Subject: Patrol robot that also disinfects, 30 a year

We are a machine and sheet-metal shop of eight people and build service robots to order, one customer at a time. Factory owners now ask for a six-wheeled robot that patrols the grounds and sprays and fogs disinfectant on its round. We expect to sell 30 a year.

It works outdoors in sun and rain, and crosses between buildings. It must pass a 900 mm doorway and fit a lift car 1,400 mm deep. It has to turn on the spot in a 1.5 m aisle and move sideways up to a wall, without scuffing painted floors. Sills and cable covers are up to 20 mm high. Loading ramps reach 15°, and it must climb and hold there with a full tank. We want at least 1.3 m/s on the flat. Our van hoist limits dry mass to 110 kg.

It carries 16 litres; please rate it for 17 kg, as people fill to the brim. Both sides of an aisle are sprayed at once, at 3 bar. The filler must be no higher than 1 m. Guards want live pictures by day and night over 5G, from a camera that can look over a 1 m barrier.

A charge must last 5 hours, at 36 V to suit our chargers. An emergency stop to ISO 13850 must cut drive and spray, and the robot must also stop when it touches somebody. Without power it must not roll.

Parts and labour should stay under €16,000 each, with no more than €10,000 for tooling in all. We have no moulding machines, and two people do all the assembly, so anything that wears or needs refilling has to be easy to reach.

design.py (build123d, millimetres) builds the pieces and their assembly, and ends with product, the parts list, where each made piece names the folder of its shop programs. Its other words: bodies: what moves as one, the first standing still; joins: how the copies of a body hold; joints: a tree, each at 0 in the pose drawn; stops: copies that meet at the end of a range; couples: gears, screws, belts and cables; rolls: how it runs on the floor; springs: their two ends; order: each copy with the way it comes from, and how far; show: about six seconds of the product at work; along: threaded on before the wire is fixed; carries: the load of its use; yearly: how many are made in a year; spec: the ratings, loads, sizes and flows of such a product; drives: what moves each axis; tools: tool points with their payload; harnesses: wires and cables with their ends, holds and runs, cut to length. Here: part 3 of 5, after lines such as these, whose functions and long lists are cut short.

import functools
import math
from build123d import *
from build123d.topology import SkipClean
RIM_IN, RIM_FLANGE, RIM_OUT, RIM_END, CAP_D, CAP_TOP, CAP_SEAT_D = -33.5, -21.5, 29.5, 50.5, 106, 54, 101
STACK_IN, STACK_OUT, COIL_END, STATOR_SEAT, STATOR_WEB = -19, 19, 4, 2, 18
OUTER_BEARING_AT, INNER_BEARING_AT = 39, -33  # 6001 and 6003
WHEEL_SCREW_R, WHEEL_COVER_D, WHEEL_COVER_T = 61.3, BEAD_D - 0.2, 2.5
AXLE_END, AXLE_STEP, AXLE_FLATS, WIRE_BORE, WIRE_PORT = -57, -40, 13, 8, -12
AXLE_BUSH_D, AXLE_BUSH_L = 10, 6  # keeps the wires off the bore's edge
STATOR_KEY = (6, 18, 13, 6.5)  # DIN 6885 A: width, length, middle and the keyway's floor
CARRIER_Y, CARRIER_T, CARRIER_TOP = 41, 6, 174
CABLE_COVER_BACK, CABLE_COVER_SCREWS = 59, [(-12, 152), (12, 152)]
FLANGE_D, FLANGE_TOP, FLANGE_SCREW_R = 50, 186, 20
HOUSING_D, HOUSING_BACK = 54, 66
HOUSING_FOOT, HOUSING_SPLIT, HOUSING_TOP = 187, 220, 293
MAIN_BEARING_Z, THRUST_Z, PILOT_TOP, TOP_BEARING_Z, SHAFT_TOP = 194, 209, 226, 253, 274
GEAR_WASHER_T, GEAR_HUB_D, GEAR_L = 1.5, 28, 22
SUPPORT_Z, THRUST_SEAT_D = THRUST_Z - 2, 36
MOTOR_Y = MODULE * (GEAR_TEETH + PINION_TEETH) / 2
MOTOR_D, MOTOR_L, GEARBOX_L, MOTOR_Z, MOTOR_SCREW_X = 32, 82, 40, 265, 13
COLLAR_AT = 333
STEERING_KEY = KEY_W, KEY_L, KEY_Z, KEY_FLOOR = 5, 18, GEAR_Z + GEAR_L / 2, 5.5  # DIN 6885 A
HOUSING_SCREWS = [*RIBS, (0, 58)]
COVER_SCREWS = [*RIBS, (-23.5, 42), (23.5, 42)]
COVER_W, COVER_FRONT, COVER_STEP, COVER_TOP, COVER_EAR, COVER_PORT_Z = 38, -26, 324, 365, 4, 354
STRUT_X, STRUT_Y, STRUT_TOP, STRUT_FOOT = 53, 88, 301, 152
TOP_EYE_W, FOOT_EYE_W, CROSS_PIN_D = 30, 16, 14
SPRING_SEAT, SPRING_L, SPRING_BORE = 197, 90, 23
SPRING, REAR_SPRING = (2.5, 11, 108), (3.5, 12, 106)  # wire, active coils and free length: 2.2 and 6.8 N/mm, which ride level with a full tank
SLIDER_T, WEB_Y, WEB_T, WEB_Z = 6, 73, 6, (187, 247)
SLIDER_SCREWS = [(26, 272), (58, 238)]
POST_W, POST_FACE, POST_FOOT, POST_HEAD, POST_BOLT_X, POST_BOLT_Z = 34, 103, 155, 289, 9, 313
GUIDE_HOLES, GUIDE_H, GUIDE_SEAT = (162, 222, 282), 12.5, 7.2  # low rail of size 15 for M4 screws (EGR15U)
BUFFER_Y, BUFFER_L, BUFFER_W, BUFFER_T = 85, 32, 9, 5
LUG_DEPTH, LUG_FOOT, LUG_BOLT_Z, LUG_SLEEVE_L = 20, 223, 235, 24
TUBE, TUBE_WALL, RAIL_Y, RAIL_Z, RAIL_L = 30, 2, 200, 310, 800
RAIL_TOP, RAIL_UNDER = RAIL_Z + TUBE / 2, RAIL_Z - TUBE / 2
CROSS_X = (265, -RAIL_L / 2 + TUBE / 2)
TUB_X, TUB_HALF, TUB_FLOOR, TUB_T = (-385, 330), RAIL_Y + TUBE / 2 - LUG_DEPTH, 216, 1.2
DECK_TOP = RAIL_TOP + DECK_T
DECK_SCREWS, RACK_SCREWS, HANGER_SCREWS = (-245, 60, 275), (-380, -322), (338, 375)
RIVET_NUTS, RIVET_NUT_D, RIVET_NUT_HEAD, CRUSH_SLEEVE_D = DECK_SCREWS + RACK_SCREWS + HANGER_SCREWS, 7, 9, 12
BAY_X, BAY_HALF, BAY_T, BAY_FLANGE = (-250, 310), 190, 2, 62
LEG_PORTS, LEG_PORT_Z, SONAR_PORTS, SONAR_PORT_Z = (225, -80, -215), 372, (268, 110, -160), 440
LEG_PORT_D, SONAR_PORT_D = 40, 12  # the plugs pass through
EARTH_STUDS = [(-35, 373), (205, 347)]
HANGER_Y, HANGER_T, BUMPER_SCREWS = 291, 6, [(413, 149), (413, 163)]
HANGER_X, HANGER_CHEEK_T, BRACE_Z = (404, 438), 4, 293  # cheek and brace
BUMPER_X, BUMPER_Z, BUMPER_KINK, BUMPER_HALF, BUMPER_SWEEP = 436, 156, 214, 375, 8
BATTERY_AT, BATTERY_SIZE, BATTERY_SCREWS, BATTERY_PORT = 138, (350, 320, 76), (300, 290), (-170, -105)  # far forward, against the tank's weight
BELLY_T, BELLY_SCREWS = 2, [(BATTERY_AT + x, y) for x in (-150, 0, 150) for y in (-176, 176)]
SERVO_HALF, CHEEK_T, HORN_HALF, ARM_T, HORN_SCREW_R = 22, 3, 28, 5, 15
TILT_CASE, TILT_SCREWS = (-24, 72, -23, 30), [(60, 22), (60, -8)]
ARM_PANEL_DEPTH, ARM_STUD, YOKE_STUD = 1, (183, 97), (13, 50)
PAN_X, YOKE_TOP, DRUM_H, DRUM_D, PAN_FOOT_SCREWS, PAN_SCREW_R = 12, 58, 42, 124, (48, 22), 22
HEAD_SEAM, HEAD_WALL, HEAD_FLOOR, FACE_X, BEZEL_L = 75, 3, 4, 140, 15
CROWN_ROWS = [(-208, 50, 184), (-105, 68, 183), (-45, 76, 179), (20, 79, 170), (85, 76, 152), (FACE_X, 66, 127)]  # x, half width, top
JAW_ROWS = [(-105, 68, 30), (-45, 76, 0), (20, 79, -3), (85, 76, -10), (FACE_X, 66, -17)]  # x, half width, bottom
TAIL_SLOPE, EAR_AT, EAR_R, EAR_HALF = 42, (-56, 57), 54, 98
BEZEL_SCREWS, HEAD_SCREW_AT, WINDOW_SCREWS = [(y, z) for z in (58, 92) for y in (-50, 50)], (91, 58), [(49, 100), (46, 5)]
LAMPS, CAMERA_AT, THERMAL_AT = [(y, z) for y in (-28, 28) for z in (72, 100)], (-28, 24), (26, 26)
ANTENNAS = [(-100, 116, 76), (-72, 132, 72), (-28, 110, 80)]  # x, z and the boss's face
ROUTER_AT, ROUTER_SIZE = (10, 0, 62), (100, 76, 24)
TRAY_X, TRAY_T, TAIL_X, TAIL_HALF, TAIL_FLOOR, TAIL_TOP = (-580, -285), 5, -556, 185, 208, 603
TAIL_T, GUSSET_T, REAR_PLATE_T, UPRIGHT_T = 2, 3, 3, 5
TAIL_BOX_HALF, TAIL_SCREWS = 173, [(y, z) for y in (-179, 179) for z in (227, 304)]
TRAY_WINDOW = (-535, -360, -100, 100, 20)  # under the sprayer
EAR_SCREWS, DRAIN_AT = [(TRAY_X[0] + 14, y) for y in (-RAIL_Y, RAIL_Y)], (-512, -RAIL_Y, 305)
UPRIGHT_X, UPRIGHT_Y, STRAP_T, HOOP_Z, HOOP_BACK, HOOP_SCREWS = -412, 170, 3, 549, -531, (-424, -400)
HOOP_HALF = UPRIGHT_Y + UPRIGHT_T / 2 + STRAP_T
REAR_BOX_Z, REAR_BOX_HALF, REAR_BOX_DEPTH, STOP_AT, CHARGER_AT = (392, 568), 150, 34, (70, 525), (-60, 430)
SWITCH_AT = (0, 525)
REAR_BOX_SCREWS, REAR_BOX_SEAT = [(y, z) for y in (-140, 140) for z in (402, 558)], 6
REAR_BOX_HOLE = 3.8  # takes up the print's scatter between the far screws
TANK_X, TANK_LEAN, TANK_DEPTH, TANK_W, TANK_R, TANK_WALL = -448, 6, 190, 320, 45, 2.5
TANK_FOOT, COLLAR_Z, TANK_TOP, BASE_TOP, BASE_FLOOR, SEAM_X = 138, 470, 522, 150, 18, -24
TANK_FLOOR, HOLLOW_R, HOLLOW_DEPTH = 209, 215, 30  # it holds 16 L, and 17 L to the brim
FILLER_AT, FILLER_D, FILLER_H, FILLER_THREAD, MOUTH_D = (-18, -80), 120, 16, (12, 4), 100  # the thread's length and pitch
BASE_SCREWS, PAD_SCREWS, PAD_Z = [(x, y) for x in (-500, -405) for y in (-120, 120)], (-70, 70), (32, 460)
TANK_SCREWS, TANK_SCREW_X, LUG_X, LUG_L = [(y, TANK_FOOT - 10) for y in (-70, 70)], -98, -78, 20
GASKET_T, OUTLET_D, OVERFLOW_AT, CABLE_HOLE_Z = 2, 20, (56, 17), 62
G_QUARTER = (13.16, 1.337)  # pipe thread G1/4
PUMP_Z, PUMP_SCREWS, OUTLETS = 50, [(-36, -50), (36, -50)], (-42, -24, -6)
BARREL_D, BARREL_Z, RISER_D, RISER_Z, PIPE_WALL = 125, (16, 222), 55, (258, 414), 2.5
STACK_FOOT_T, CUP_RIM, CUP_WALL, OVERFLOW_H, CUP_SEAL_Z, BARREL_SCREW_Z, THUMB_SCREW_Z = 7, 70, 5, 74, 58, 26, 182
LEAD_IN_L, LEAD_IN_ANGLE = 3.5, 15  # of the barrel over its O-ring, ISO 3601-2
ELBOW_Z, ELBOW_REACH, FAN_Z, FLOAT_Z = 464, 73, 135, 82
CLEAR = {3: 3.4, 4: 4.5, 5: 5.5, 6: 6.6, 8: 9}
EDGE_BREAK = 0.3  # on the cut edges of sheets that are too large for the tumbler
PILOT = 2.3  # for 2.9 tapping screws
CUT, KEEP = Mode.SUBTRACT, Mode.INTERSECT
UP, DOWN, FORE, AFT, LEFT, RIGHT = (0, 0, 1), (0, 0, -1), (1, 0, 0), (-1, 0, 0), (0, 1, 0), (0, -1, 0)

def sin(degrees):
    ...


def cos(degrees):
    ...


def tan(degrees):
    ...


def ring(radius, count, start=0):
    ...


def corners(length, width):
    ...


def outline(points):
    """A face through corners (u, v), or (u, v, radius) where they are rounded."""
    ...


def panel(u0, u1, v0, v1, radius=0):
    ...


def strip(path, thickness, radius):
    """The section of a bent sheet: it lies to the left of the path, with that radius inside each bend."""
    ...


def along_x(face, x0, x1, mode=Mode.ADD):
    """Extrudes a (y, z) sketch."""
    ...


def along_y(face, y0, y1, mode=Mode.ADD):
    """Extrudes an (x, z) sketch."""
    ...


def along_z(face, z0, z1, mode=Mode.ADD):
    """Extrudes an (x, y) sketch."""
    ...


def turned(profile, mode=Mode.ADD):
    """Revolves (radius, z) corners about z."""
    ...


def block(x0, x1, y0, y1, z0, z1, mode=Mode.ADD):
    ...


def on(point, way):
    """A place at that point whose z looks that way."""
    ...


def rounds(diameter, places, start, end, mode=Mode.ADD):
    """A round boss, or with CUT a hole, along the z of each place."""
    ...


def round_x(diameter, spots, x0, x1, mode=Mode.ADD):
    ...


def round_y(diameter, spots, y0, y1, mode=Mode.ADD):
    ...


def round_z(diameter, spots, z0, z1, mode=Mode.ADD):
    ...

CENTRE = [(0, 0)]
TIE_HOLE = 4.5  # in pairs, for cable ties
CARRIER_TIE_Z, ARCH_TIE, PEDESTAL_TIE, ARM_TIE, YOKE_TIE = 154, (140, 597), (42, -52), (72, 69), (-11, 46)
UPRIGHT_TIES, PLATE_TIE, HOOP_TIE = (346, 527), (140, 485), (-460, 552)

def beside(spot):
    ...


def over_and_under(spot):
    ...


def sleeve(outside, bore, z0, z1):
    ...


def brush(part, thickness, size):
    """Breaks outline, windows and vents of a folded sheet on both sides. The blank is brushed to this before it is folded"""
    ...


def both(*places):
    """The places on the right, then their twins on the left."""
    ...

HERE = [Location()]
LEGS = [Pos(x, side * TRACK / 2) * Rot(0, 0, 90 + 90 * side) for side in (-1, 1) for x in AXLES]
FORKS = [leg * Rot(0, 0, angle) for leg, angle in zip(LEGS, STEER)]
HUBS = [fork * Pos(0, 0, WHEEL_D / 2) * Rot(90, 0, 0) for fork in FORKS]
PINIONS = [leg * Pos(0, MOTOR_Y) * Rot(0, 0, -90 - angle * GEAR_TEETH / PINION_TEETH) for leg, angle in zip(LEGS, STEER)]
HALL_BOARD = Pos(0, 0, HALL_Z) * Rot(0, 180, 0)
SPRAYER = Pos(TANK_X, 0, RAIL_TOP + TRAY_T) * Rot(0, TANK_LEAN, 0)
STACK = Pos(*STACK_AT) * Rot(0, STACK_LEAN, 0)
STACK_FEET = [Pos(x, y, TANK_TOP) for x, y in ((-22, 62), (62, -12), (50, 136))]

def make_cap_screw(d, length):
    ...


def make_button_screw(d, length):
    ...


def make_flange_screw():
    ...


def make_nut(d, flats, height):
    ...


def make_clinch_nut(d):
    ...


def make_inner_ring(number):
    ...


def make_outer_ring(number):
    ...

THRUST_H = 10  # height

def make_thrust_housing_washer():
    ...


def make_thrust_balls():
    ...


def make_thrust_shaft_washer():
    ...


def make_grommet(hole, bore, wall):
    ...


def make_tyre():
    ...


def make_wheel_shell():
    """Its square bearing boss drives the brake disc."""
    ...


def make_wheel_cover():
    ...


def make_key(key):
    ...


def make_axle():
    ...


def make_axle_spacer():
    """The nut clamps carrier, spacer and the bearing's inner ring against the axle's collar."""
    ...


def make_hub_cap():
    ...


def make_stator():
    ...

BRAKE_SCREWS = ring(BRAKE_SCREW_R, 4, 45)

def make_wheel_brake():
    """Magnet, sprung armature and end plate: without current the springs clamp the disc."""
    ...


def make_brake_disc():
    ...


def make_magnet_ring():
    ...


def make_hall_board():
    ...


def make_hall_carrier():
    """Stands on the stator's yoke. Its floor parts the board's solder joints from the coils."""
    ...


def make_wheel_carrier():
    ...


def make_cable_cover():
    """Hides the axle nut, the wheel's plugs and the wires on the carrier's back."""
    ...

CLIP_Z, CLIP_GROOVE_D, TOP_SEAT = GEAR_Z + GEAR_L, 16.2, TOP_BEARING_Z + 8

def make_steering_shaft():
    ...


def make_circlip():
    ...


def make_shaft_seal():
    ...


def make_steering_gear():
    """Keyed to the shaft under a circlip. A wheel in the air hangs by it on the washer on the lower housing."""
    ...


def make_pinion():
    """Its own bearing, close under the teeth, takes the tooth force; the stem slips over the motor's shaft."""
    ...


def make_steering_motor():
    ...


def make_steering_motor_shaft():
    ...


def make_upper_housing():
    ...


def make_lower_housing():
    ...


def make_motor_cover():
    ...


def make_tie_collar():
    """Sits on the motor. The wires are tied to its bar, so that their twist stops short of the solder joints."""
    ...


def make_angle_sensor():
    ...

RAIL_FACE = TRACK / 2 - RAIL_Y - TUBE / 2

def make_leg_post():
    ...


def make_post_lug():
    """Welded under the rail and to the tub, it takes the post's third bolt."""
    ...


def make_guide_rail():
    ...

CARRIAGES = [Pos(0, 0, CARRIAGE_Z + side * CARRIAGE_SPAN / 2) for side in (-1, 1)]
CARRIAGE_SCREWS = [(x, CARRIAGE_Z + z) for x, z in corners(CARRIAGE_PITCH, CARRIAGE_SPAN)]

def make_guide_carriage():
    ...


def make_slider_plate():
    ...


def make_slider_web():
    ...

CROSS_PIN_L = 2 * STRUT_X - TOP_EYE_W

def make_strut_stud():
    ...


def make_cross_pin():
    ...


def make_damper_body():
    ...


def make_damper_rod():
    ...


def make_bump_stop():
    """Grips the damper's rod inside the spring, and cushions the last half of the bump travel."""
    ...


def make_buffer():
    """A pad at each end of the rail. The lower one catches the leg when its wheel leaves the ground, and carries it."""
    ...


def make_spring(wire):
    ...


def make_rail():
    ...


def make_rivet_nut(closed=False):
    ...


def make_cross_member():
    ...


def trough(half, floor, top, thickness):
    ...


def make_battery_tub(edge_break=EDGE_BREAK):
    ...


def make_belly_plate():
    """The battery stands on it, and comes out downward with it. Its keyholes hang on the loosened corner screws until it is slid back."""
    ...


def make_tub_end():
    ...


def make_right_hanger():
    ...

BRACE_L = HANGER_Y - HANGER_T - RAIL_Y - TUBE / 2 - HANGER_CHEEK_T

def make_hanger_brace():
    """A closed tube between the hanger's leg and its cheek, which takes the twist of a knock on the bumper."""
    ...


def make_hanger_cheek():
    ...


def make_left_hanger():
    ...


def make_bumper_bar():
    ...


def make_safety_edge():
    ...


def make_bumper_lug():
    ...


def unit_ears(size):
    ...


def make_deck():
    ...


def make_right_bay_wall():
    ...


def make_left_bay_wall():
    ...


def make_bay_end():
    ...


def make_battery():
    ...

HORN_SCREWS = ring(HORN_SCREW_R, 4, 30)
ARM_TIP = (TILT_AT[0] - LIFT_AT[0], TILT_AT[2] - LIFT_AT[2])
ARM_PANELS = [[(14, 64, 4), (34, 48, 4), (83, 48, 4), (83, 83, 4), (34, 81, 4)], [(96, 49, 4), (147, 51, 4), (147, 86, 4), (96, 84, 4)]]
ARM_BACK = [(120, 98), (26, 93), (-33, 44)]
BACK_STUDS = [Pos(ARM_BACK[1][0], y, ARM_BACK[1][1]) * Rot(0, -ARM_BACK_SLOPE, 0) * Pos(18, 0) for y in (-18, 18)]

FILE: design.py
def arm_blank():
    x, z = ARM_TIP
    with BuildPart() as part:
        along_y(outline([(-38, -28, 24), (28, -28, 24), (55, 39, 12), (x + 28, 40, 26), (x + 26, 105, 14), (25, 97, 4), (-38, 45, 6)]), -ARM_T / 2, ARM_T / 2)
        round_y(CLEAR[4], HORN_SCREWS + [(x + u, z + v) for u, v in HORN_SCREWS], -ARM_T, ARM_T, CUT)
        round_y(CLEAR[6], [(0, 0), ARM_TIP, (89, 66)], -ARM_T, ARM_T, CUT)
        round_y(TIE_HOLE, over_and_under(ARM_TIE), -ARM_T, ARM_T, CUT)
        round_y(4, [ARM_STUD], -ARM_T, ARM_T, CUT)
        for level in (60, 78):
            along_y(panel(106, 118, level - 3, level + 3, 2), -ARM_T, ARM_T, CUT)
    return part.part


def make_arm_plate():
    with BuildPart() as part:
        add(arm_blank())
        for shape in ARM_PANELS:
            along_y(outline(shape), -ARM_T / 2, ARM_PANEL_DEPTH - ARM_T / 2, CUT)
            along_y(outline(shape), ARM_T / 2 - ARM_PANEL_DEPTH, ARM_T / 2, CUT)
    return part.part


def make_arm_back():
    with BuildPart() as part:
        along_y(strip(ARM_BACK, 3, 3), -HORN_HALF, HORN_HALF)
        rounds(4, BACK_STUDS, -4, 1, CUT)
    return part.part


def make_yoke_top():
    with BuildPart() as part:
        block(-20, 44, -SERVO_HALF, SERVO_HALF, YOKE_TOP - CHEEK_T, YOKE_TOP)
        round_z(CLEAR[4], [(PAN_X + x, y) for x, y in corners(*PAN_FOOT_SCREWS)], 50, YOKE_TOP, CUT)
        round_z(24.2, [(PAN_X, 0)], 50, YOKE_TOP, CUT)
    return part.part


def make_yoke_cheek():
    with BuildPart() as part:
        along_y(outline([(-20, YOKE_TOP), (-20, 44, 4), (0, 24, 6), (24, 24, 6), (24, -16, 3), (78, -16, 4), (78, 36, 4), (44, 36, 5), (44, YOKE_TOP)]), -CHEEK_T / 2, CHEEK_T / 2)
        round_y(CLEAR[4], TILT_SCREWS, -CHEEK_T, CHEEK_T, CUT)
        round_y(4, [YOKE_STUD], -CHEEK_T, CHEEK_T, CUT)
        round_y(TIE_HOLE, over_and_under(YOKE_TIE), -CHEEK_T, CHEEK_T, CUT)
    return part.part


def make_pan_case():
    with BuildPart() as part:
        turned([(15.05, -DRUM_H), (40, -DRUM_H, 2), (40, -8.2), (15.05, -8.2)])
        round_z(4, corners(*PAN_FOOT_SCREWS), -DRUM_H, 9 - DRUM_H, CUT)
    return part.part


def make_pan_output():
    with BuildPart() as part:
        turned([(12, 1 - DRUM_H), (15, 1 - DRUM_H), (15, -8), (30, -8), (30, 0), (15, 0), (15, 2), (12, 2)])
        round_z(4, ring(PAN_SCREW_R, 4, 45), -8, 0, CUT)
    return part.part


def make_slip_ring():
    with BuildPart() as part:
        foot = -DRUM_H - CHEEK_T
        turned([(10.5, foot - 1.5), (14, foot - 1.5), (14, foot), (11.8, foot), (11.8, -4), (8.05, -4), (8.05, -20), (0, -20), (0, -34), (10.5, -34)])
    return part.part


def rotor_flats(play=0):
    with BuildSketch() as sketch:
        Circle(8 + play)
        Rectangle(13 + 2 * play, 20, mode=KEEP)
    return sketch.sketch


def make_slip_ring_rotor():
    """The head's floor turns it loosely by its two flats."""
    with BuildPart() as part:
        round_z(16, CENTRE, -19.9, 2.1)
        along_z(rotor_flats(), 2.1, HEAD_FLOOR)
    return part.part


# ---- Head


def crown_side(half, top, under):
    """The crown's left edge from the seam up, as (y, z, radius)."""
    rise = top - HEAD_SEAM
    return [(half - under, HEAD_SEAM, 0), (0.93 * half - under, HEAD_SEAM + 0.5 * rise, 60 - under), (0.62 * half - 0.6 * under, top - under, 16 - under)]


def jaw_side(half, bottom, under):
    """The jaw's left edge from the bottom up to the seam."""
    return [(half - 30 - 0.4 * under, bottom + under, 6 - under), (half - 9 - under, bottom + 19 + 0.4 * under, 6 - under), (half - under, HEAD_SEAM, 0)]

def head_section(x, side):
    return Plane.YZ.offset(x) * outline(side + [(-y, z, r) for y, z, r in side[::-1]])


def head_rows(rows, under):
    """The rows of the room inside: it stops short of the back and runs out at the face."""
    return [(rows[0][0] + under, *rows[0][1:]), *rows[1:-1], (rows[-1][0] + under / 3, *rows[-1][1:])]


def ears(under):
    along_y(outline([(EAR_AT[0] + x, EAR_AT[1] + z, 5 - under) for x, z in ring(EAR_R - under / cos(30), 6, 38)]), under - EAR_HALF, EAR_HALF - under)


def crown_body(under):
    with BuildPart() as part:
        loft([head_section(x, crown_side(half, top, under)) for x, half, top in head_rows(CROWN_ROWS, under)])
        split(bisect_by=Plane((JAW_ROWS[0][0], 0, HEAD_SEAM), z_dir=(sin(TAIL_SLOPE), 0, cos(TAIL_SLOPE))).offset(under))
        ears(under)
        split(bisect_by=Plane.XY.offset(HEAD_SEAM))
    return part.part


def jaw_body(under):
    with BuildPart() as part:
        loft([head_section(x, jaw_side(half, bottom, under)) for x, half, bottom in head_rows(JAW_ROWS, under)], ruled=True)
        ears(under)
        split(bisect_by=Plane.XY.offset(HEAD_SEAM), keep=Keep.BOTTOM)
    return part.part


def bezel_lugs(spots, wall):
    for y, z in spots:
        block(FACE_X - 10, FACE_X, math.copysign(abs(y) - 4, y), math.copysign(wall, y), z - 4, z + 4)
    round_x(PILOT, spots, FACE_X - 9, FACE_X, CUT)


def make_head_upper_shell():
    x, z = HEAD_SCREW_AT
    with BuildPart() as part:
        add(crown_body(0))
        extrude(Pos(40, 0, 167) * Rot(0, 13.5, 0) * panel(-24, 24, -22, 22, 6), -5)  # the raised panel on the crown
        for u, v, face in ANTENNAS:
            round_y(18, [(u, v)], -face, face)
        add(crown_body(HEAD_WALL), mode=CUT)
        for u, v, face in ANTENNAS:
            round_y(13, [(u, v)], 3 - face, face - 3, CUT)
            round_y(6.5, [(u, v)], -face, face, CUT)  # SMA bulkhead hole
        bezel_lugs(BEZEL_SCREWS[2:], 62)
        for side in (-1, 1):
            along_x(outline([(side * 58, z - 6), (side * 66, z - 6), (side * 66, HEAD_SEAM + 2), (side * 73.5, HEAD_SEAM + 2), (side * 72.5, HEAD_SEAM + 10), (side * 58, HEAD_SEAM + 10)]), x - 6, x + 6)
        round_y(PILOT, [HEAD_SCREW_AT], -70, 70, CUT)
    return part.part


ROUTER_SCREWS = [(ROUTER_AT[0] + x, y) for x, y in unit_ears(ROUTER_SIZE)]
CHIN_SENSORS, BOOM_AT = [(108, -32), (108, 32)], (118, 24)


def make_head_lower_shell():
    with BuildPart() as part:
        add(jaw_body(0))
        round_z(DRUM_D, CENTRE, 1 - DRUM_H, 20)
        along_y(outline([(-50, -18), (-104, 14, 3), (-104, 36), (-50, 36)]), -32, 32)  # the nape
        along_y(outline([(-64, -6), (-101, 16), (-101, 40), (-64, 40)]), -29, 29, CUT)
        add(jaw_body(HEAD_WALL), mode=CUT)
        round_z(DRUM_D - 2, CENTRE, -6, HEAD_FLOOR)
        round_z(DRUM_D - 2 * HEAD_WALL, CENTRE, -DRUM_H, 0, CUT)
        round_z(30.3, CENTRE, 0, 2.2, CUT)
        along_z(rotor_flats(0.15), 0, HEAD_FLOOR, CUT)
        round_z(CLEAR[4], ring(PAN_SCREW_R, 4, 45), 0, HEAD_FLOOR, CUT)
        round_z(10, ROUTER_SCREWS, HEAD_FLOOR, ROUTER_AT[2])
        round_z(PILOT, ROUTER_SCREWS, ROUTER_AT[2] - 9, ROUTER_AT[2], CUT)
        bezel_lugs(BEZEL_SCREWS[:2], 62.5)
        for side in (-1, 1):
            round_y(12, [HEAD_SCREW_AT], side * 66.1, side * 71)
            round_y(7, [HEAD_SCREW_AT], side * 69, side * 80, CUT)
        round_y(CLEAR[3], [HEAD_SCREW_AT], -80, 80, CUT)
        round_y(16.2, [EAR_AT], -EAR_HALF, EAR_HALF, CUT)
        round_z(26, CHIN_SENSORS, -18, -8)
        round_z(14.2, CHIN_SENSORS, -18, -4, CUT)
        round_y(20, [BOOM_AT], 60, 72)
        round_y(10.2, [BOOM_AT], 55, 72, CUT)
    return part.part


def face_section(x, under):
    (_, half, top), (_, _, bottom) = CROWN_ROWS[-1], JAW_ROWS[-1]
    return head_section(x, [(y, z, max(r, 2) if r else 0) for y, z, r in jaw_side(half, bottom, under) + crown_side(half, top, under)[1:]])


def camera_screws(at):
    return [(at[0] + y, at[1] + z) for y, z in ring(17, 2, 90)]


def make_bezel():
    front = FACE_X + BEZEL_L
    with BuildPart() as part:
        loft([face_section(FACE_X, 0), face_section(front, 1.5)])
        extrude(face_section(front - 2, 4), 3, dir=FORE, mode=CUT)
        extrude(face_section(FACE_X + 3, 7), BEZEL_L, dir=FORE, mode=CUT)
        round_x(8, WINDOW_SCREWS, FACE_X, front - 2)
        round_x(PILOT, WINDOW_SCREWS, FACE_X + 3, front, CUT)
        round_x(CLEAR[3], BEZEL_SCREWS + camera_screws(CAMERA_AT) + camera_screws(THERMAL_AT), FACE_X, FACE_X + 3, CUT)
        round_x(24.4, [CAMERA_AT, THERMAL_AT], FACE_X, FACE_X + 3, CUT)
        round_x(17.4, LAMPS, FACE_X, FACE_X + 3, CUT)
        round_x(9.4, [(0, 86)], FACE_X, FACE_X + 3, CUT)
    return part.part


def make_window():
    with BuildPart() as part:
        extrude(face_section(0, 4.3), 2, dir=FORE)
        round_x(CLEAR[3], WINDOW_SCREWS, 0, 2, CUT)
        round_x(24.4, [THERMAL_AT], 0, 2, CUT)  # the thermal camera's germanium lens looks through
    return part.part


def make_camera(reach):
    with BuildPart() as part:
        along_x(panel(-18, 18, -21, 21, 8), -34, 0)
        round_x(24, CENTRE, 0, reach)
        round_x(17, CENTRE, reach - 2, reach, CUT)
        round_x(3, camera_screws((0, 0)), -7, 0, CUT)
    return part.part


def make_lamp_ring():
    with BuildPart() as part:
        round_x(48, CENTRE, 0, 1.6)
        round_x(4, [spot for spot in ring(21, 18) if abs(spot[0]) > 5], 1.6, 7)
        round_x(24.4, CENTRE, 0, 2, CUT)
        round_x(CLEAR[3], camera_screws((0, 0)), 0, 2, CUT)
    return part.part


def make_illuminator():
    with BuildPart() as part:
        along_x(panel(-39, 39, 61, 111, 10), -4, 0)
        round_x(17, LAMPS, 0, 11)
        round_x(9, [(0, 86)], 0, 11)
        fillet(part.edges().group_by(Axis.X)[-1], 4)
    return part.part


def make_beacon():
    with BuildPart() as part:
        turned([(0, -8), (8, -8), (8, 0), (29, 0), (29, 9), (27.5, 10), (28.5, 13), (27, 16), (27, 30, 13), (0, 32)])
        round_z(2, ring(28.7, 24), 0, 9)
    return part.part


def make_antenna(length, foot, tip, arm):
    """A rod on a knuckle. The stud points to -z, the rod to +x."""
    with BuildPart() as whip:
        turned([(0, -8), (foot / 2, -8, 2), (foot / 2, 0.3 * length), (tip / 2, length, 2), (0, length)])
    with BuildPart() as part:
        round_z(6.35, CENTRE, -9, 0)
        round_z(10, CENTRE, 0, arm)
        add(Pos(0, 0, arm) * Rot(0, 90, 0) * whip.part)
    return part.part


def make_antenna_nut():
    with BuildPart() as part:
        along_z(outline(ring(4.6, 6)), 0, 2)
        round_z(6.35, CENTRE, 0, 2, CUT)
    return part.part


def make_microphone():
    with BuildPart() as part:
        turned([(0, -32), (14, -32, 9), (14, 0), (7, 0), (7, 9), (0, 9)])
    return part.part


def make_air_probe():
    with BuildPart() as part:
        along_y(panel(-10, 62, -7, 7, 5), 0, 10)
        along_y(panel(52, 76, -10, 9, 4), -1, 14)
        round_y(10, CENTRE, -12, 0)
    return part.part


# ---- Rack

TRAY_TOP = RAIL_TOP + TRAY_T


def make_rack_tray():
    half, (back, front) = RAIL_Y + TUBE / 2, TRAY_X
    side = [(front, half - 2, 4), (back, half - 2, 13), (back, TAIL_HALF + 0.5, 13), (TAIL_X, TAIL_HALF + 0.5, 0)]
    with BuildPart() as part:
        along_z(outline(side + [(x, -y, r) for x, y, r in side[::-1]]), RAIL_TOP, TRAY_TOP)
        round_z(CLEAR[5], [(x, y) for x in RACK_SCREWS for y in (-RAIL_Y, RAIL_Y)], RAIL_TOP, TRAY_TOP, CUT)
        along_z(panel(*TRAY_WINDOW), RAIL_TOP, TRAY_TOP, CUT)
        round_z(4, BASE_SCREWS, RAIL_TOP, TRAY_TOP, CUT)
        round_z(5, EAR_SCREWS, RAIL_TOP, TRAY_TOP, CUT)
        round_z(16, [DRAIN_AT[:2]], RAIL_TOP, TRAY_TOP, CUT)
    return part.part


def make_drain_elbow():
    """Takes what is spilt on the tray; its tube drips to the ground short of the rail."""
    with BuildPart() as part:
        round_z(26, CENTRE, -13, RAIL_TOP - DRAIN_AT[2])
        round_x(25, CENTRE, 0, 52)
        round_x(14.6, CENTRE, 0, 52, CUT)
        round_z(16, CENTRE, -8, 30, CUT)
    return part.part


def make_tail_box(edge_break=EDGE_BREAK):
    with BuildPart() as part:
        along_x(trough(TAIL_BOX_HALF, TAIL_FLOOR, RAIL_TOP, TAIL_T), TAIL_X, -RAIL_L / 2 - 0.5)
        brush(part, TAIL_T, edge_break)
    return part.part


def make_gusset():
    with BuildPart() as part:
        along_y(outline([(0, TAIL_FLOOR + 4), (6, TAIL_FLOOR + 4), (26, 290), (6, 290, 2), (6, RAIL_TOP), (0, RAIL_TOP)]), -GUSSET_T / 2, GUSSET_T / 2)
    return part.part


def make_rear_plate():
    with BuildPart() as part:
        along_x(outline([(-TAIL_HALF, TAIL_FLOOR - 3, 4), (TAIL_HALF, TAIL_FLOOR - 3, 4), (TAIL_HALF, TAIL_TOP, 4), (TAIL_HALF - 25, TAIL_TOP, 4), (TAIL_HALF - 25, 574, 4),
                         (25 - TAIL_HALF, 574, 4), (25 - TAIL_HALF, TAIL_TOP, 4), (-TAIL_HALF, TAIL_TOP, 4)]), -REAR_PLATE_T, 0)
        along_x(panel(-125, 125, 408, 552, 10), -REAR_PLATE_T, 0, CUT)
        round_x(3, REAR_BOX_SCREWS, -REAR_PLATE_T, 0, CUT)
        round_x(4, TAIL_SCREWS, -REAR_PLATE_T, 0, CUT)
        round_x(TIE_HOLE, over_and_under(PLATE_TIE), -REAR_PLATE_T, 0, CUT)
    return part.part


def make_upright():
    with BuildPart() as part:
        along_y(outline([(UPRIGHT_X - 22, TRAY_TOP), (UPRIGHT_X + 22, TRAY_TOP), (UPRIGHT_X + 22, 582, 10), (UPRIGHT_X - 22, 582, 10)]), -UPRIGHT_T / 2, UPRIGHT_T / 2)
        round_y(5, [(x, HOOP_Z) for x in HOOP_SCREWS], -UPRIGHT_T, UPRIGHT_T, CUT)
        round_y(TIE_HOLE, [spot for z in UPRIGHT_TIES for spot in over_and_under((UPRIGHT_X, z))], -UPRIGHT_T, UPRIGHT_T, CUT)
    return part.part


def make_hoop(edge_break=EDGE_BREAK):
    half, front = HOOP_HALF, UPRIGHT_X + 42
    with BuildPart() as part:
        along_z(strip([(front, half), (HOOP_BACK, half), (HOOP_BACK, -half), (front, -half)], STRAP_T, 4), HOOP_Z - 12, HOOP_Z + 18)
        along_y(panel(HOOP_BACK - 20, front, HOOP_Z - 12, HOOP_Z + 18, 9), -half, half, KEEP)
        round_y(CLEAR[5], [(x, HOOP_Z) for x in HOOP_SCREWS], -half, half, CUT)
        round_y(TIE_HOLE, beside(HOOP_TIE), 0, half, CUT)
        brush(part, STRAP_T, edge_break)
    return part.part


def make_rear_box():
    """Comes off from behind, which opens the way to its switches and to the tank's two screws."""
    (foot, top), half = REAR_BOX_Z, REAR_BOX_HALF
    with BuildPart() as part:
        along_x(panel(-half, half, foot, top, 6), -REAR_BOX_DEPTH, 0)
        fillet(part.edges().group_by(Axis.X)[0], 3)
        along_y(outline([(0, top - 1), (0, top + 9), (-32, top + 5), (-32, top + 3), (-3, top + 6), (-3, top - 1)]), 8 - half, half - 8)  # rain lip
        along_x(panel(3 - half, half - 3, foot + 3, top - 3, 3), 3 - REAR_BOX_DEPTH, 0, CUT)
        round_x(11, REAR_BOX_SCREWS, 3 - REAR_BOX_DEPTH, 0)
        round_x(6.5, REAR_BOX_SCREWS, -REAR_BOX_DEPTH, -REAR_BOX_SEAT, CUT)
        round_x(REAR_BOX_HOLE, REAR_BOX_SCREWS, -REAR_BOX_SEAT, 0, CUT)
        round_x(22.3, [STOP_AT, CHARGER_AT, SWITCH_AT], -REAR_BOX_DEPTH, 0, CUT)  # IEC 60947 panel hole
    return part.part


def make_stop_button():
    with BuildPart() as part:
        turned([(0, -30), (10.5, -30), (10.5, -13), (11, -13), (11, 0), (15, 0), (15, 11), (9, 11), (9, 20), (20, 20), (20, 36, 8), (0, 39)])
    return part.part


def make_main_switch():
    with BuildPart() as part:
        turned([(0, -30), (10.5, -30), (10.5, -13), (11, -13), (11, 0), (15, 0), (15, 9, 2), (0, 9)])
        along_z(panel(-3, 3, -13, 13, 2), 9, 22)
    return part.part


def make_charging_socket():
    with BuildPart() as part:
        along_z(panel(-20, 20, -45, 45, 4), 0, 34)
        round_z(22, CENTRE, -13, 0)
        along_z(panel(-14, 17, -14, 14, 6), 34, 36.5)  # its sprung cap
    return part.part


# ---- Knapsack sprayer


def tank_plan(z, grow, back=0):
    x, y = TANK_DEPTH / 2 + grow, TANK_W / 2 + grow
    return Plane.XY.offset(z) * panel(-x - back, x, -y, y, TANK_R + grow)


WAVES = [(BASE_TOP + 1, -1), (BASE_TOP + 8, 1.5), (215, 1.5), (245, 4), (275, 1.5), (305, 4.5), (335, 1.5), (368, 5), (406, 3), (416, -1)]  # z, swell of the rear half


@functools.cache
def tank_body(under):
    rows = [(TANK_FOOT + under, -8 + 0.6 * under), (TANK_FOOT + 8 + 0.4 * under, 0), (COLLAR_Z - 6 + 0.4 * under, 0), (COLLAR_Z + 0.4 * under, 6),
            (TANK_TOP - 6 - 0.4 * under, 5), (TANK_TOP - under, -1 + 0.6 * under)]
    with BuildPart() as belly:
        loft([tank_plan(z, swell - under) for z, swell in WAVES], ruled=True)
        split(bisect_by=Plane.YZ.offset(SEAM_X - under), keep=Keep.BOTTOM)
    with BuildPart() as grip:
        block(-130, under - 42, 150 - under, 190, 484 - under, 550)
        fillet(grip.edges(), 5 + under)
    with BuildPart() as part:
        loft([tank_plan(z, grow - under) for z, grow in rows], ruled=True)
        add(belly.part)
        add([grip.part, grip.part.mirror(Plane.XZ)], mode=CUT)
        round_z(2 * (HOLLOW_R + under), [(TANK_DEPTH / 2 + HOLLOW_R - HOLLOW_DEPTH, 0)], BASE_TOP + 10 - under, COLLAR_Z - 14 + under, CUT)  # the hollow for the wearer's back
    return part.part


def make_tank():
    """Its skirt stands in the base, held by two lugs with brass inserts. The holes for the fog stack are drilled by hand"""
    with BuildPart() as room:
        add(tank_body(TANK_WALL))
        block(-200, 200, -200, 200, TANK_FLOOR, TANK_FLOOR + TANK_WALL, CUT)
    with BuildPart() as part:
        add(tank_body(0))
        round_z(FILLER_D, [FILLER_AT], TANK_TOP, TANK_TOP + FILLER_H)
        fillet([e for e in part.edges().filter_by(GeomType.CIRCLE) if abs(e.radius - FILLER_D / 2) < 0.01 and e.center().Z < TANK_TOP + 1], 2)
        block(SEAM_X - 1, SEAM_X + 1, -TANK_W / 2 - 0.7, TANK_W / 2 + 0.7, BASE_TOP + 1, COLLAR_Z - 2)  # the mould's seam
        add(room.part, mode=CUT)
        along_z(panel(LUG_X + LUG_L + 3, 70, -135, 135, 20), TANK_FOOT, TANK_FOOT + TANK_WALL, CUT)
        for y, z in TANK_SCREWS:
            block(LUG_X, LUG_X + LUG_L, y - 15, y + 15, z - 10, TANK_FOOT)
        round_x(5, TANK_SCREWS, LUG_X, LUG_X + LUG_L, CUT)
        round_z(MOUTH_D, [FILLER_AT], TANK_TOP - TANK_WALL, TANK_TOP + FILLER_H, CUT)
        round_z(OUTLET_D, CENTRE, TANK_FLOOR, TANK_FLOOR + TANK_WALL, CUT)
        round_z(OUTLET_D, [OVERFLOW_AT], TANK_TOP - TANK_WALL, TANK_TOP, CUT)
        with Locations(*STACK_FEET):
            CounterSinkHole(RIVET_NUT_D / 2, RIVET_NUT_HEAD / 2, 2 * TANK_WALL, 90)
    return part.part


def make_lid():
    neck, foot = FILLER_D / 2, -FILLER_THREAD[0]
    with BuildPart() as part:
        turned([(0, 11), (72, 10, 6), (72, foot), (69, foot), (69, 6), (neck + 3, 6), (neck + 3, foot), (neck, foot), (neck, GASKET_T), (48, GASKET_T), (48, 7.5), (0, 8)])
        round_z(5, ring(70.5, 12), foot, 3)
        round_z(2, CENTRE, 0, 14, CUT)  # vent
    return part.part


def make_sprayer_base():
    """The pump's housing under the tank. Its foot is cut level with the tray."""
    level = SPRAYER.inverse()
    feet = [level * Pos(x, y, TRAY_TOP) for x, y in BASE_SCREWS]
    with BuildPart() as grooves:
        for side in (-1, 1):
            block(66, 120, side * 104, side * 180, 42, 50)
        extrude(tank_plan(40, 3), 12, dir=UP, mode=CUT)
    with BuildPart() as part:
        loft([tank_plan(-15, 5, 5), tank_plan(BASE_TOP, 4)])
        fillet(part.edges().group_by(Axis.Z)[-1], 2.5)
        extrude(tank_plan(TANK_FOOT, 0.4), 20, dir=UP, mode=CUT)
        loft([tank_plan(BASE_FLOOR, 2.5, 4), tank_plan(TANK_FOOT - 6, 2), tank_plan(TANK_FOOT - 3, -16), tank_plan(TANK_FOOT, -16)], ruled=True, mode=CUT)
        extrude(tank_plan(BASE_FLOOR - 3, 1), 40, dir=DOWN, mode=CUT)
        round_x(16, TANK_SCREWS, TANK_SCREW_X, LUG_X)
        round_x(11, TANK_SCREWS, TANK_SCREW_X - 5, TANK_SCREW_X, CUT)
        round_x(CLEAR[6], TANK_SCREWS, TANK_SCREW_X, LUG_X, CUT)
        round_x(6, [(0, BASE_FLOOR + 3.5)], 90, 110, CUT)  # weep hole
        rounds(16, feet, 0, 27)
        rounds(10, feet, 3, 40, CUT)
        rounds(CLEAR[4], feet, 0, 3, CUT)
        round_z(9, PUMP_SCREWS, BASE_FLOOR - 10, BASE_FLOOR)
        round_z(PILOT, PUMP_SCREWS, BASE_FLOOR - 9, BASE_FLOOR, CUT)
        split(bisect_by=Plane(level * Pos(0, 0, TRAY_TOP)))
        block(TANK_DEPTH / 2 + 2, TANK_DEPTH / 2 + 5, -100, 100, PAD_Z[0], BASE_TOP)
        round_x(PILOT, [(y, PAD_Z[0] + 10) for y in PAD_SCREWS], TANK_DEPTH / 2 - 4, TANK_DEPTH / 2 + 5, CUT)
        add([grooves.part, Pos(0, 0, 28) * grooves.part], mode=CUT)
        along_y(panel(-52, 4, PUMP_Z - 12, PUMP_Z + 26, 8), 150, 170, CUT)  # hose window
        round_x(22, [(0, CABLE_HOLE_Z)], 90, 110, CUT)  # cable hole
    return part.part


def make_back_pad():
    foot, top = PAD_Z
    cells = [(y + 14 * (row % 2), foot + 68 + 26 * row) for row in range(14) for y in range(-105, 100, 28)]
    with BuildPart() as cushion:
        loft([Plane.YZ.offset(3) * outline([(-13, 0), (0, -22), (13, 0), (0, 22)]), Plane.YZ.offset(8) * outline([(-6, 0), (0, -11), (6, 0), (0, 11)])], ruled=True)
    with BuildPart() as part:
        along_x(panel(-128, 128, foot, top, 24), 0, 8)
        along_x(panel(-122, 122, foot + 4, top - 1.5, 20), 3, 8, CUT)
        with Locations(*[(0, y, z) for y, z in cells]):
            add(cushion.part)
        round_x(6, cells, 0, 8, CUT)
        round_x(28, [(0, CABLE_HOLE_Z - 2)], 0, 8, CUT)
        round_x(CLEAR[3], [(y, foot + 10) for y in PAD_SCREWS], 0, 3, CUT)
    return part.part


def make_strainer():
    stem = TANK_FOOT - 22 - TANK_FLOOR
    with BuildPart() as part:
        turned([(4, stem), (6, stem), (6, -5), (14, -5), (14, -2), (8, -2), (8, 5.2), (8.4, 5.6), (7, 24), (0, 24), (0, 22), (4, 22)])
        round_x(5, [(0, 9), (0, 17)], -12, 12, CUT)
    return part.part


def make_pump():
    with BuildPart() as part:
        along_y(panel(-28, 28, PUMP_Z - 28, PUMP_Z + 28, 10), -22, 22)
        round_y(50, [(0, PUMP_Z)], -108, -22)
        block(-14, 14, -80, -20, BASE_FLOOR, PUMP_Z)
        along_z(panel(-43, 43, -70, -30, 5), BASE_FLOOR, BASE_FLOOR + 3)
        round_z(20, CENTRE, PUMP_Z, TANK_FOOT - 8)
        round_y(G_QUARTER[0], [(0, PUMP_Z)], 22, 32)
        round_z(11.85, CENTRE, TANK_FOOT - 23, TANK_FOOT, CUT)
        round_z(8, CENTRE, PUMP_Z - 5, TANK_FOOT, CUT)
        round_y(7, [(0, PUMP_Z)], 0, 32, CUT)
        round_z(CLEAR[3], PUMP_SCREWS, BASE_FLOOR, BASE_FLOOR + 3, CUT)
    return part.part


def make_valve():
    """A manifold with a solenoid valve ahead of each of its three push-in outlets."""
    with BuildPart() as part:
        block(-14, 14, 22, 50, -13, 13)
        block(-52, 14, 50, 90, -11, 11)
        for x in OUTLETS:
            along_z(panel(x - 8, x + 8, 62, 86, 2), 11, 38)
        round_y(14, [(x, 0) for x in OUTLETS], 90, 100)
        round_y(G_QUARTER[0], CENTRE, 22, 34, CUT)
        round_y(7, CENTRE, 32, 60, CUT)
        round_x(9, [(60, 0)], -47, 6, CUT)
        round_y(6, [(x, 0) for x in OUTLETS], 60, 100, CUT)
    return part.part


# ---- Fog stack

BARREL_BORE = BARREL_D - 2 * PIPE_WALL
BARREL_MOUTH = [(BARREL_BORE / 2 + LEAD_IN_L * tan(LEAD_IN_ANGLE), BARREL_Z[0]), (BARREL_BORE / 2, BARREL_Z[0] + LEAD_IN_L)]
BARREL_SCREWS = [on((x, y, BARREL_SCREW_Z), (x, y, 0)) for x, y in ring(BARREL_D / 2, 3, 90)]
THUMB_SCREW = on((0, BARREL_D / 2 + 5.2, THUMB_SCREW_Z), LEFT)


def make_fog_cup():
    """Holds the fogger's liquid and carries the barrel, on a wedge that stands on the tank. What rises over its standpipe runs back into the tank."""
    tank = STACK.inverse() * SPRAYER
    feet, pipe, groove = [tank * foot for foot in STACK_FEET], [tank * Pos(*OVERFLOW_AT, TANK_TOP)], BARREL_BORE / 2 - 2.4
    with BuildPart() as part:
        round_z(BARREL_D, CENTRE, -25, BARREL_Z[0])
        round_z(BARREL_BORE - 0.3, CENTRE, BARREL_Z[0], CUP_RIM)
        chamfer(part.edges().group_by(Axis.Z)[-1], 1)
        turned([(groove, CUP_SEAL_Z - 2), (groove + 3, CUP_SEAL_Z - 2), (groove + 3, CUP_SEAL_Z + 2), (groove, CUP_SEAL_Z + 2)], CUT)  # for a 3 mm O-ring
        rounds(34, feet, 0, STACK_FOOT_T)
        round_z(BARREL_BORE - 2 * CUP_WALL, CENTRE, BARREL_Z[0], CUP_RIM, CUT)
        round_z(BARREL_BORE - 3, CENTRE, -25, BARREL_Z[0] - 4, CUT)
        split(bisect_by=Plane(tank * Pos(0, 0, TANK_TOP)))
        rounds(CLEAR[5], feet, 0, STACK_FOOT_T, CUT)
        rounds(8, BARREL_SCREWS, -13, -5)
        rounds(PILOT, BARREL_SCREWS, -10.5, 0, CUT)
        rounds(15.6, pipe, -8, OVERFLOW_H)
        rounds(11, pipe, -8, OVERFLOW_H, CUT)
    return part.part


def make_cup_seal():
    with BuildPart() as part:
        Torus(59, 1.5)
    return part.part


def make_barrel():
    """Goes over the cup's O-ring with silicone grease. The edges of the lead-in and of the three screw holes are dressed round."""
    with BuildPart() as part:
        add(sleeve(BARREL_D, BARREL_BORE, *BARREL_Z))
        turned([(0, BARREL_Z[0]), *BARREL_MOUTH, (0, BARREL_Z[0] + LEAD_IN_L)], CUT)
        rounds(CLEAR[3], BARREL_SCREWS, -5, 1, CUT)
        round_y(CLEAR[4], [(0, THUMB_SCREW_Z)], 0, BARREL_D, CUT)
        round_y(40, [(0, FAN_Z)], 0, BARREL_D, CUT)
        round_y(14, [(0, FLOAT_Z)], 0, BARREL_D, CUT)
        round_y(7, [(0, FAN_Z - 32)], 0, BARREL_D, CUT)
    return part.part


def make_riser():
    return sleeve(RISER_D, RISER_D - 2 * PIPE_WALL, *RISER_Z)


def make_reducer():
    """A dry socket 46 deep: with the thumb screw out it lifts off, to reach the mist maker."""
    wide, narrow, seat, neck = BARREL_D / 2 + 0.2, RISER_D / 2 + 0.05, BARREL_Z[1], RISER_Z[0]
    with BuildPart() as part:
        turned([(wide, 176), (wide + 5, 176), (wide + 5, 188), (wide + 3, 189), (wide + 3, seat + 6, 4), (narrow + 3, neck, 4), (narrow + 3, 274), (narrow + 4.5, 275), (narrow + 4.5, 282),
                (narrow, 282), (narrow, neck), (narrow - 2.5, neck), (narrow - 2.5, neck - 3), (wide - 2.5, seat + 2), (wide - 2.5, seat), (wide, seat)])
        with Locations(Rot(0, 0, -15) * Pos(wide + 3, 0, 206)):
            Box(4, 26, 24)
        rounds(4, [THUMB_SCREW], -6, 1, CUT)  # tapped by hand
    return part.part


def make_thumb_screw():
    """Its tip enters a hole in the barrel, so that the stack's top keeps its aim."""
    with BuildPart() as part:
        turned([(0, -10), (1.5, -10), (2, -9.5), (2, 0), (8, 0), (8, 3.5, 0.5), (0, 3.5)])
    return part.part


def make_elbow():
    bend = 36
    with BuildPart() as part:
        for diameter, mode in ((RISER_D + 5, Mode.ADD), (RISER_D - 5, CUT)):
            with BuildSketch(Plane.XY.offset(ELBOW_Z - bend)):
                Circle(diameter / 2)
            revolve(axis=Axis((bend, 0, ELBOW_Z - bend), LEFT), revolution_arc=90, mode=mode)
            socket = diameter + 3 * (mode == Mode.ADD)
            round_z(socket, CENTRE, 386, ELBOW_Z - bend, mode)
            round_x(socket, [(0, ELBOW_Z)], bend, ELBOW_REACH, mode)
        add(sleeve(RISER_D + 11, RISER_D, 386, 394))
        add(on((0, 0, ELBOW_Z), FORE) * sleeve(RISER_D + 11, RISER_D, ELBOW_REACH - 8, ELBOW_REACH))
        round_z(RISER_D + 0.1, CENTRE, 386, RISER_Z[1], CUT)
        round_x(RISER_D + 0.1, [(0, ELBOW_Z)], ELBOW_REACH - 28, ELBOW_REACH, CUT)
    return part.part


def make_mist_maker():
    with BuildPart() as part:
        round_z(70, CENTRE, 0, 26)
        round_z(20, ring(19, 3, 90), 22, 26, CUT)
    return part.part


def make_fog_fan():
    with BuildPart() as part:
        turned([(17.5, -8), (19.95, -8), (19.95, 0), (23, 0), (23, 22), (17.5, 22)])
        round_z(16, CENTRE, 4, 20)
        with Locations((0, 0, 12)):
            with PolarLocations(13, 5):
                Box(12, 1.2, 10, rotation=(35, 0, 0))
        with Locations((0, 0, 22.75)):
            with GridLocations(6, 1, 5, 1):
                Box(1.5, 38, 1.5)
    return part.part


def make_float_valve():
    """Its float of 21 cm3 shuts a 1.5 mm seat through a lever of 8 to 1, which holds 4 bar."""
    axis, wall, seat, (x, y) = [(0, FLOAT_Z)], BARREL_BORE / 2, 45, (-33, 19)
    with BuildPart() as part:
        round_y(13.9, axis, seat, BARREL_D / 2 + 16)
        round_y(20, axis, wall - 4, wall - 0.9)
        round_y(5, axis, seat + 5, BARREL_D / 2 + 16, CUT)
        round_y(1.5, axis, seat, seat + 5, CUT)
        along_z(strip([(-1.5, seat + 2), (-1.5, y + 1.5), (x, y + 1.5)], 3, 4), FLOAT_Z - 6, FLOAT_Z - 3)
        round_z(30, [(x, y)], FLOAT_Z - 35, FLOAT_Z - 5)
    return part.part


# ---- Assembly


def copies(piece, frames, *places):
    """The piece at each of the places, in each of the frames."""
    return [frame * place * piece for frame in frames for place in places or HERE]


def facing_z(spots, z, way=UP):
    return [on((x, y, z), way) for x, y in spots]


def facing_x(spots, x, way=FORE):
    return [on((x, y, z), way) for y, z in spots]


def facing_y(spots, y, way=RIGHT):
    return [on((x, y, z), way) for x, z in spots]


def fore_and_aft(spots, x):
    return facing_x(spots, x) + facing_x(spots, -x, AFT)


def right_and_left(spots, y):
    return facing_y(spots, -y) + facing_y(spots, y, LEFT)


def antenna_places(index, lean):
    x, z, face = ANTENNAS[index]
    return both(Plane((x, -face, z), (sin(lean), 0, cos(lean)), RIGHT).location)


THRUST = on((0, 0, THRUST_Z + THRUST_H), DOWN)
STRUTS = [Pos(STRUT_X, STRUT_Y), Pos(-STRUT_X, STRUT_Y)]
SPRING_SEATS = [strut * Pos(0, 0, SPRING_SEAT) for strut in STRUTS]
SLIDER_FACE = HOUSING_D / 2 + SLIDER_T
REAR_BOX_X = TAIL_X - REAR_PLATE_T
PAD_X = TANK_DEPTH / 2 + 5
POST_BOLTS = [(x, POST_BOLT_Z) for x in (-POST_BOLT_X, POST_BOLT_X)]
BATTERY = Pos(BATTERY_AT, 0, TUB_FLOOR)

if __name__ == "__main__":
    assembly = Compound(children=[
        *copies(make_rail(), both(Pos(0, -RAIL_Y, RAIL_Z))),  # Rail
        *copies(make_cross_member(), [Pos(x, 0, RAIL_Z) * Rot(0, 0, 90) for x in CROSS_X]),  # Cross member
        *copies(sleeve(CRUSH_SLEEVE_D, CLEAR[8], 0, TUBE), LEGS, *facing_y(POST_BOLTS, RAIL_FACE, LEFT)),  # Crush sleeve
        *copies(make_post_lug(), LEGS),  # Post lug
        *copies(sleeve(CRUSH_SLEEVE_D, CLEAR[8], 0, LUG_SLEEVE_L), LEGS, on((0, RAIL_FACE, LUG_BOLT_Z), LEFT)),  # Lug sleeve
        *copies(make_rivet_nut(), both(*facing_z([(x, -RAIL_Y) for x in RIVET_NUTS], RAIL_TOP))),  # Rivet nut
        Location() * make_battery_tub(),  # Battery tub-1
        *copies(make_tub_end(), [Pos(TUB_X[0] + 5, 0), Pos(TUB_X[1] - 5, 0)]),  # Tub end
        Location() * make_right_hanger(),  # Right hanger-1
        Location() * make_left_hanger(),  # Left hanger-1
        *copies(make_hanger_cheek(), both(Pos(0, -RAIL_Y - TUBE / 2 - HANGER_CHEEK_T / 2))),  # Hanger cheek
        *copies(make_hanger_brace(), both(Pos(sum(HANGER_X) / 2, HANGER_T - HANGER_Y + BRACE_L / 2, BRACE_Z))),  # Hanger brace
        *copies(make_cap_screw(5, 16), both(*facing_z([(x, -RAIL_Y) for x in HANGER_SCREWS], RAIL_TOP + HANGER_T))),  # Hanger screw
        Pos(0, 0, BUMPER_Z) * make_bumper_bar(),  # Bumper bar-1
        Pos(0, 0, BUMPER_Z) * make_safety_edge(),  # Safety edge-1
        *copies(make_bumper_lug(), both(Pos(0, 1.5 * HANGER_T - HANGER_Y))),  # Bumper lug
        *copies(make_cap_screw(5, 12), right_and_left(BUMPER_SCREWS, HANGER_Y)),  # Bumper screw

        *copies(make_tyre(), HUBS),  # Tyre
        *copies(make_wheel_shell(), HUBS),  # Wheel shell
        *copies(make_wheel_cover(), HUBS),  # Wheel cover

        *copies(make_button_screw(4, 10), HUBS, *facing_z(ring(WHEEL_SCREW_R, 6), RIM_IN - WHEEL_COVER_T, DOWN)),  # Wheel screw
        *copies(make_hub_cap(), HUBS),  # Hub cap
        *copies(make_magnet_ring(), HUBS),  # Hub rotor
        *copies(make_stator(), HUBS),  # Hub stator
        *copies(make_wheel_brake(), HUBS),  # Wheel brake
        *copies(make_brake_disc(), HUBS),  # Brake disc
        *copies(make_cap_screw(4, 12), HUBS, *facing_z(BRAKE_SCREWS, STATOR_WEB, DOWN)),  # Brake screw
        *copies(make_hall_carrier(), HUBS),  # Hall carrier
        *copies(make_hall_board(), HUBS, HALL_BOARD),  # Hall board
        *copies(sleeve(AXLE_BUSH_D, WIRE_BORE, AXLE_END, AXLE_END + AXLE_BUSH_L), HUBS),  # Axle bush
        *copies(make_axle(), HUBS),  # Axle
        *copies(make_key(STATOR_KEY), HUBS),  # Stator key
        *copies(make_axle_spacer(), HUBS),  # Axle spacer
        *copies(make_nut(16, 24, 8), HUBS, on((0, 0, -CARRIER_Y - CARRIER_T), DOWN)),  # Axle nut
        *copies(make_inner_ring(6001), HUBS, Pos(0, 0, OUTER_BEARING_AT)),  # Shell bearing inner ring
        *copies(make_outer_ring(6001), HUBS, Pos(0, 0, OUTER_BEARING_AT)),  # Shell bearing outer ring
        *copies(make_inner_ring(6003), HUBS, Pos(0, 0, INNER_BEARING_AT)),  # Cover bearing inner ring
        *copies(make_outer_ring(6003), HUBS, Pos(0, 0, INNER_BEARING_AT)),  # Cover bearing outer ring
        *copies(make_wheel_carrier(), FORKS),  # Wheel carrier
        *copies(make_cable_cover(), FORKS),  # Cable cover
        *copies(make_button_screw(3, 16), FORKS, *facing_y(CABLE_COVER_SCREWS, CABLE_COVER_BACK, LEFT)),  # Cable cover screw
        *copies(make_flange_screw(), FORKS, *facing_z(ring(FLANGE_SCREW_R, 6), CARRIER_TOP - CARRIER_T, DOWN)),  # Flange screw

        *copies(make_steering_shaft(), FORKS),  # Steering shaft
        *copies(make_key(STEERING_KEY), FORKS),  # Key
        *copies(sleeve(36, 20.1, PILOT_TOP, PILOT_TOP + GEAR_WASHER_T), FORKS),  # Gear washer
        *copies(make_steering_gear(), FORKS),  # Steering gear
        *copies(make_circlip(), FORKS, Pos(0, 0, CLIP_Z)),  # Circlip
        *copies(make_shaft_seal(), LEGS, Pos(0, 0, HOUSING_FOOT)),  # Shaft seal
        *copies(make_inner_ring(6005), FORKS, Pos(0, 0, MAIN_BEARING_Z)),  # Main bearing inner ring
        *copies(make_outer_ring(6005), LEGS, Pos(0, 0, MAIN_BEARING_Z)),  # Main bearing outer ring
        *copies(sleeve(28, 20.1, SUPPORT_Z, THRUST_Z), FORKS),  # Support ring
        *copies(make_thrust_shaft_washer(), FORKS, THRUST),  # Thrust bearing shaft ring
        *copies(make_thrust_balls(), LEGS, THRUST),  # Thrust bearing balls
        *copies(make_thrust_housing_washer(), LEGS, THRUST),  # Thrust bearing housing ring
        *copies(make_inner_ring(6001), FORKS, Pos(0, 0, TOP_BEARING_Z)),  # Top bearing inner ring
        *copies(make_outer_ring(6001), LEGS, Pos(0, 0, TOP_BEARING_Z)),  # Top bearing outer ring
        *copies(make_lower_housing(), LEGS),  # Lower housing
        *copies(make_upper_housing(), LEGS),  # Upper housing
        *copies(make_cap_screw(4, 16), LEGS, *facing_z(HOUSING_SCREWS, HOUSING_SPLIT - 9, DOWN)),  # Housing screw
        *copies(make_steering_motor(), LEGS, Pos(0, MOTOR_Y, MOTOR_Z)),  # Steering motor
        *copies(make_steering_motor_shaft(), PINIONS),  # Steering motor shaft
        *copies(make_pinion(), PINIONS),  # Pinion
        *copies(make_inner_ring(698), PINIONS, Pos(0, 0, HOUSING_SPLIT)),  # Pinion bearing inner ring
        *copies(make_outer_ring(698), LEGS, Pos(0, MOTOR_Y, HOUSING_SPLIT)),  # Pinion bearing outer ring
        *copies(make_cap_screw(3, 16), LEGS, *facing_z([(x, MOTOR_Y) for x in (-MOTOR_SCREW_X, MOTOR_SCREW_X)], TOP_BEARING_Z, DOWN)),  # Motor screw
        *copies(make_angle_sensor(), LEGS, Pos(0, 0, MOTOR_Z)),  # Angle sensor
        *copies(sleeve(16.4, 12.05, 0, 8), FORKS, Pos(0, 0, MOTOR_Z)),  # Angle sensor magnet
        *copies(make_tie_collar(), LEGS, Pos(0, 0, COLLAR_AT)),  # Tie collar
        *copies(make_motor_cover(), LEGS),  # Motor cover
        *copies(make_cap_screw(3, 10), LEGS, *facing_z(COVER_SCREWS, HOUSING_TOP + COVER_EAR)),  # Motor cover screw

        *copies(make_leg_post(), LEGS),  # Leg post
        *copies(make_cap_screw(8, 45), LEGS, *facing_y(POST_BOLTS, RAIL_FACE + TUBE, LEFT)),  # Post bolt
        *copies(make_cap_screw(8, 35), LEGS, on((0, RAIL_FACE + LUG_SLEEVE_L, LUG_BOLT_Z), LEFT)),  # Lug bolt
        *copies(make_guide_rail(), LEGS),  # Guide rail
        *copies(make_cap_screw(4, 16), LEGS, *facing_y([(0, z) for z in GUIDE_HOLES], POST_FACE - GUIDE_SEAT)),  # Guide screw
        *copies(make_guide_carriage(), LEGS, *CARRIAGES),  # Guide carriage
        *copies(make_buffer(), LEGS, Pos(0, BUFFER_Y, POST_FOOT), Pos(0, BUFFER_Y, POST_HEAD - BUFFER_T)),  # Buffer
        *copies(make_slider_web(), LEGS),  # Slider web
        *copies(make_slider_plate(), LEGS, Pos(SLIDER_FACE - SLIDER_T / 2, 0), Pos(SLIDER_T / 2 - SLIDER_FACE, 0)),  # Slider plate
        *copies(make_strut_stud(), LEGS, *fore_and_aft([(STRUT_Y, STRUT_FOOT)], SLIDER_FACE)),  # Strut stud
        *copies(make_button_screw(4, 10), LEGS, *facing_y(CARRIAGE_SCREWS, WEB_Y)),  # Carriage screw
        *copies(make_button_screw(5, 16), LEGS, *fore_and_aft(SLIDER_SCREWS, SLIDER_FACE)),  # Slider screw
        *copies(make_cross_pin(), LEGS, on((-CROSS_PIN_L / 2, STRUT_Y, STRUT_TOP), FORE)),  # Cross pin
        *copies(make_damper_body(), LEGS, *STRUTS),  # Damper body
        *copies(make_damper_rod(), LEGS, *STRUTS),  # Damper rod
        *copies(make_bump_stop(), LEGS, *STRUTS),  # Bump stop
        *copies(make_spring(SPRING[0]), LEGS[:2] + LEGS[3:5], *SPRING_SEATS),  # Spring
        *copies(make_spring(REAR_SPRING[0]), LEGS[2::3], *SPRING_SEATS),  # Rear spring
        *copies(make_button_screw(6, 40), LEGS, *fore_and_aft([(STRUT_Y, STRUT_TOP)], STRUT_X + TOP_EYE_W / 2)),  # Top strut screw
        *copies(make_button_screw(6, 30), LEGS, *fore_and_aft([(STRUT_Y, STRUT_FOOT)], STRUT_X + FOOT_EYE_W / 2)),  # Foot strut screw

        BATTERY * make_battery(),  # Battery-1
        *copies(make_button_screw(5, 10), [BATTERY], *facing_z(corners(*BATTERY_SCREWS), -BELLY_T, DOWN)),  # Battery screw
        Location() * make_belly_plate(),  # Belly plate-1
        *copies(make_clinch_nut(5), facing_z(BELLY_SCREWS, TUB_FLOOR + TUB_T)),  # Belly nut
        *copies(make_button_screw(5, 8), facing_z(BELLY_SCREWS, TUB_FLOOR - BELLY_T, DOWN)),  # Belly screw
        Location() * make_deck(),  # Deck-1
        *copies(make_cap_screw(5, 16), both(*facing_z([(x, -RAIL_Y) for x in DECK_SCREWS], DECK_TOP))),  # Deck screw
        Location() * make_right_bay_wall(),  # Right bay wall-1
        Location() * make_left_bay_wall(),  # Left bay wall-1
        *copies(make_bay_end(), [Pos(BAY_X[0], 0), Pos(BAY_X[1] - BAY_T, 0)]),  # Bay end
        *copies(make_grommet(LEG_PORT_D, 7, BAY_T), both(*facing_y([(x, LEG_PORT_Z) for x in LEG_PORTS], -BAY_HALF, LEFT))),  # Leg grommet
        *copies(make_grommet(SONAR_PORT_D, 4, BAY_T), both(*facing_y([(x, SONAR_PORT_Z) for x in SONAR_PORTS], -BAY_HALF, LEFT))),  # Sonar grommet
        *copies(make_button_screw(5, 10), both(*facing_y(EARTH_STUDS, BAY_T - BAY_HALF, LEFT))),  # Earth stud
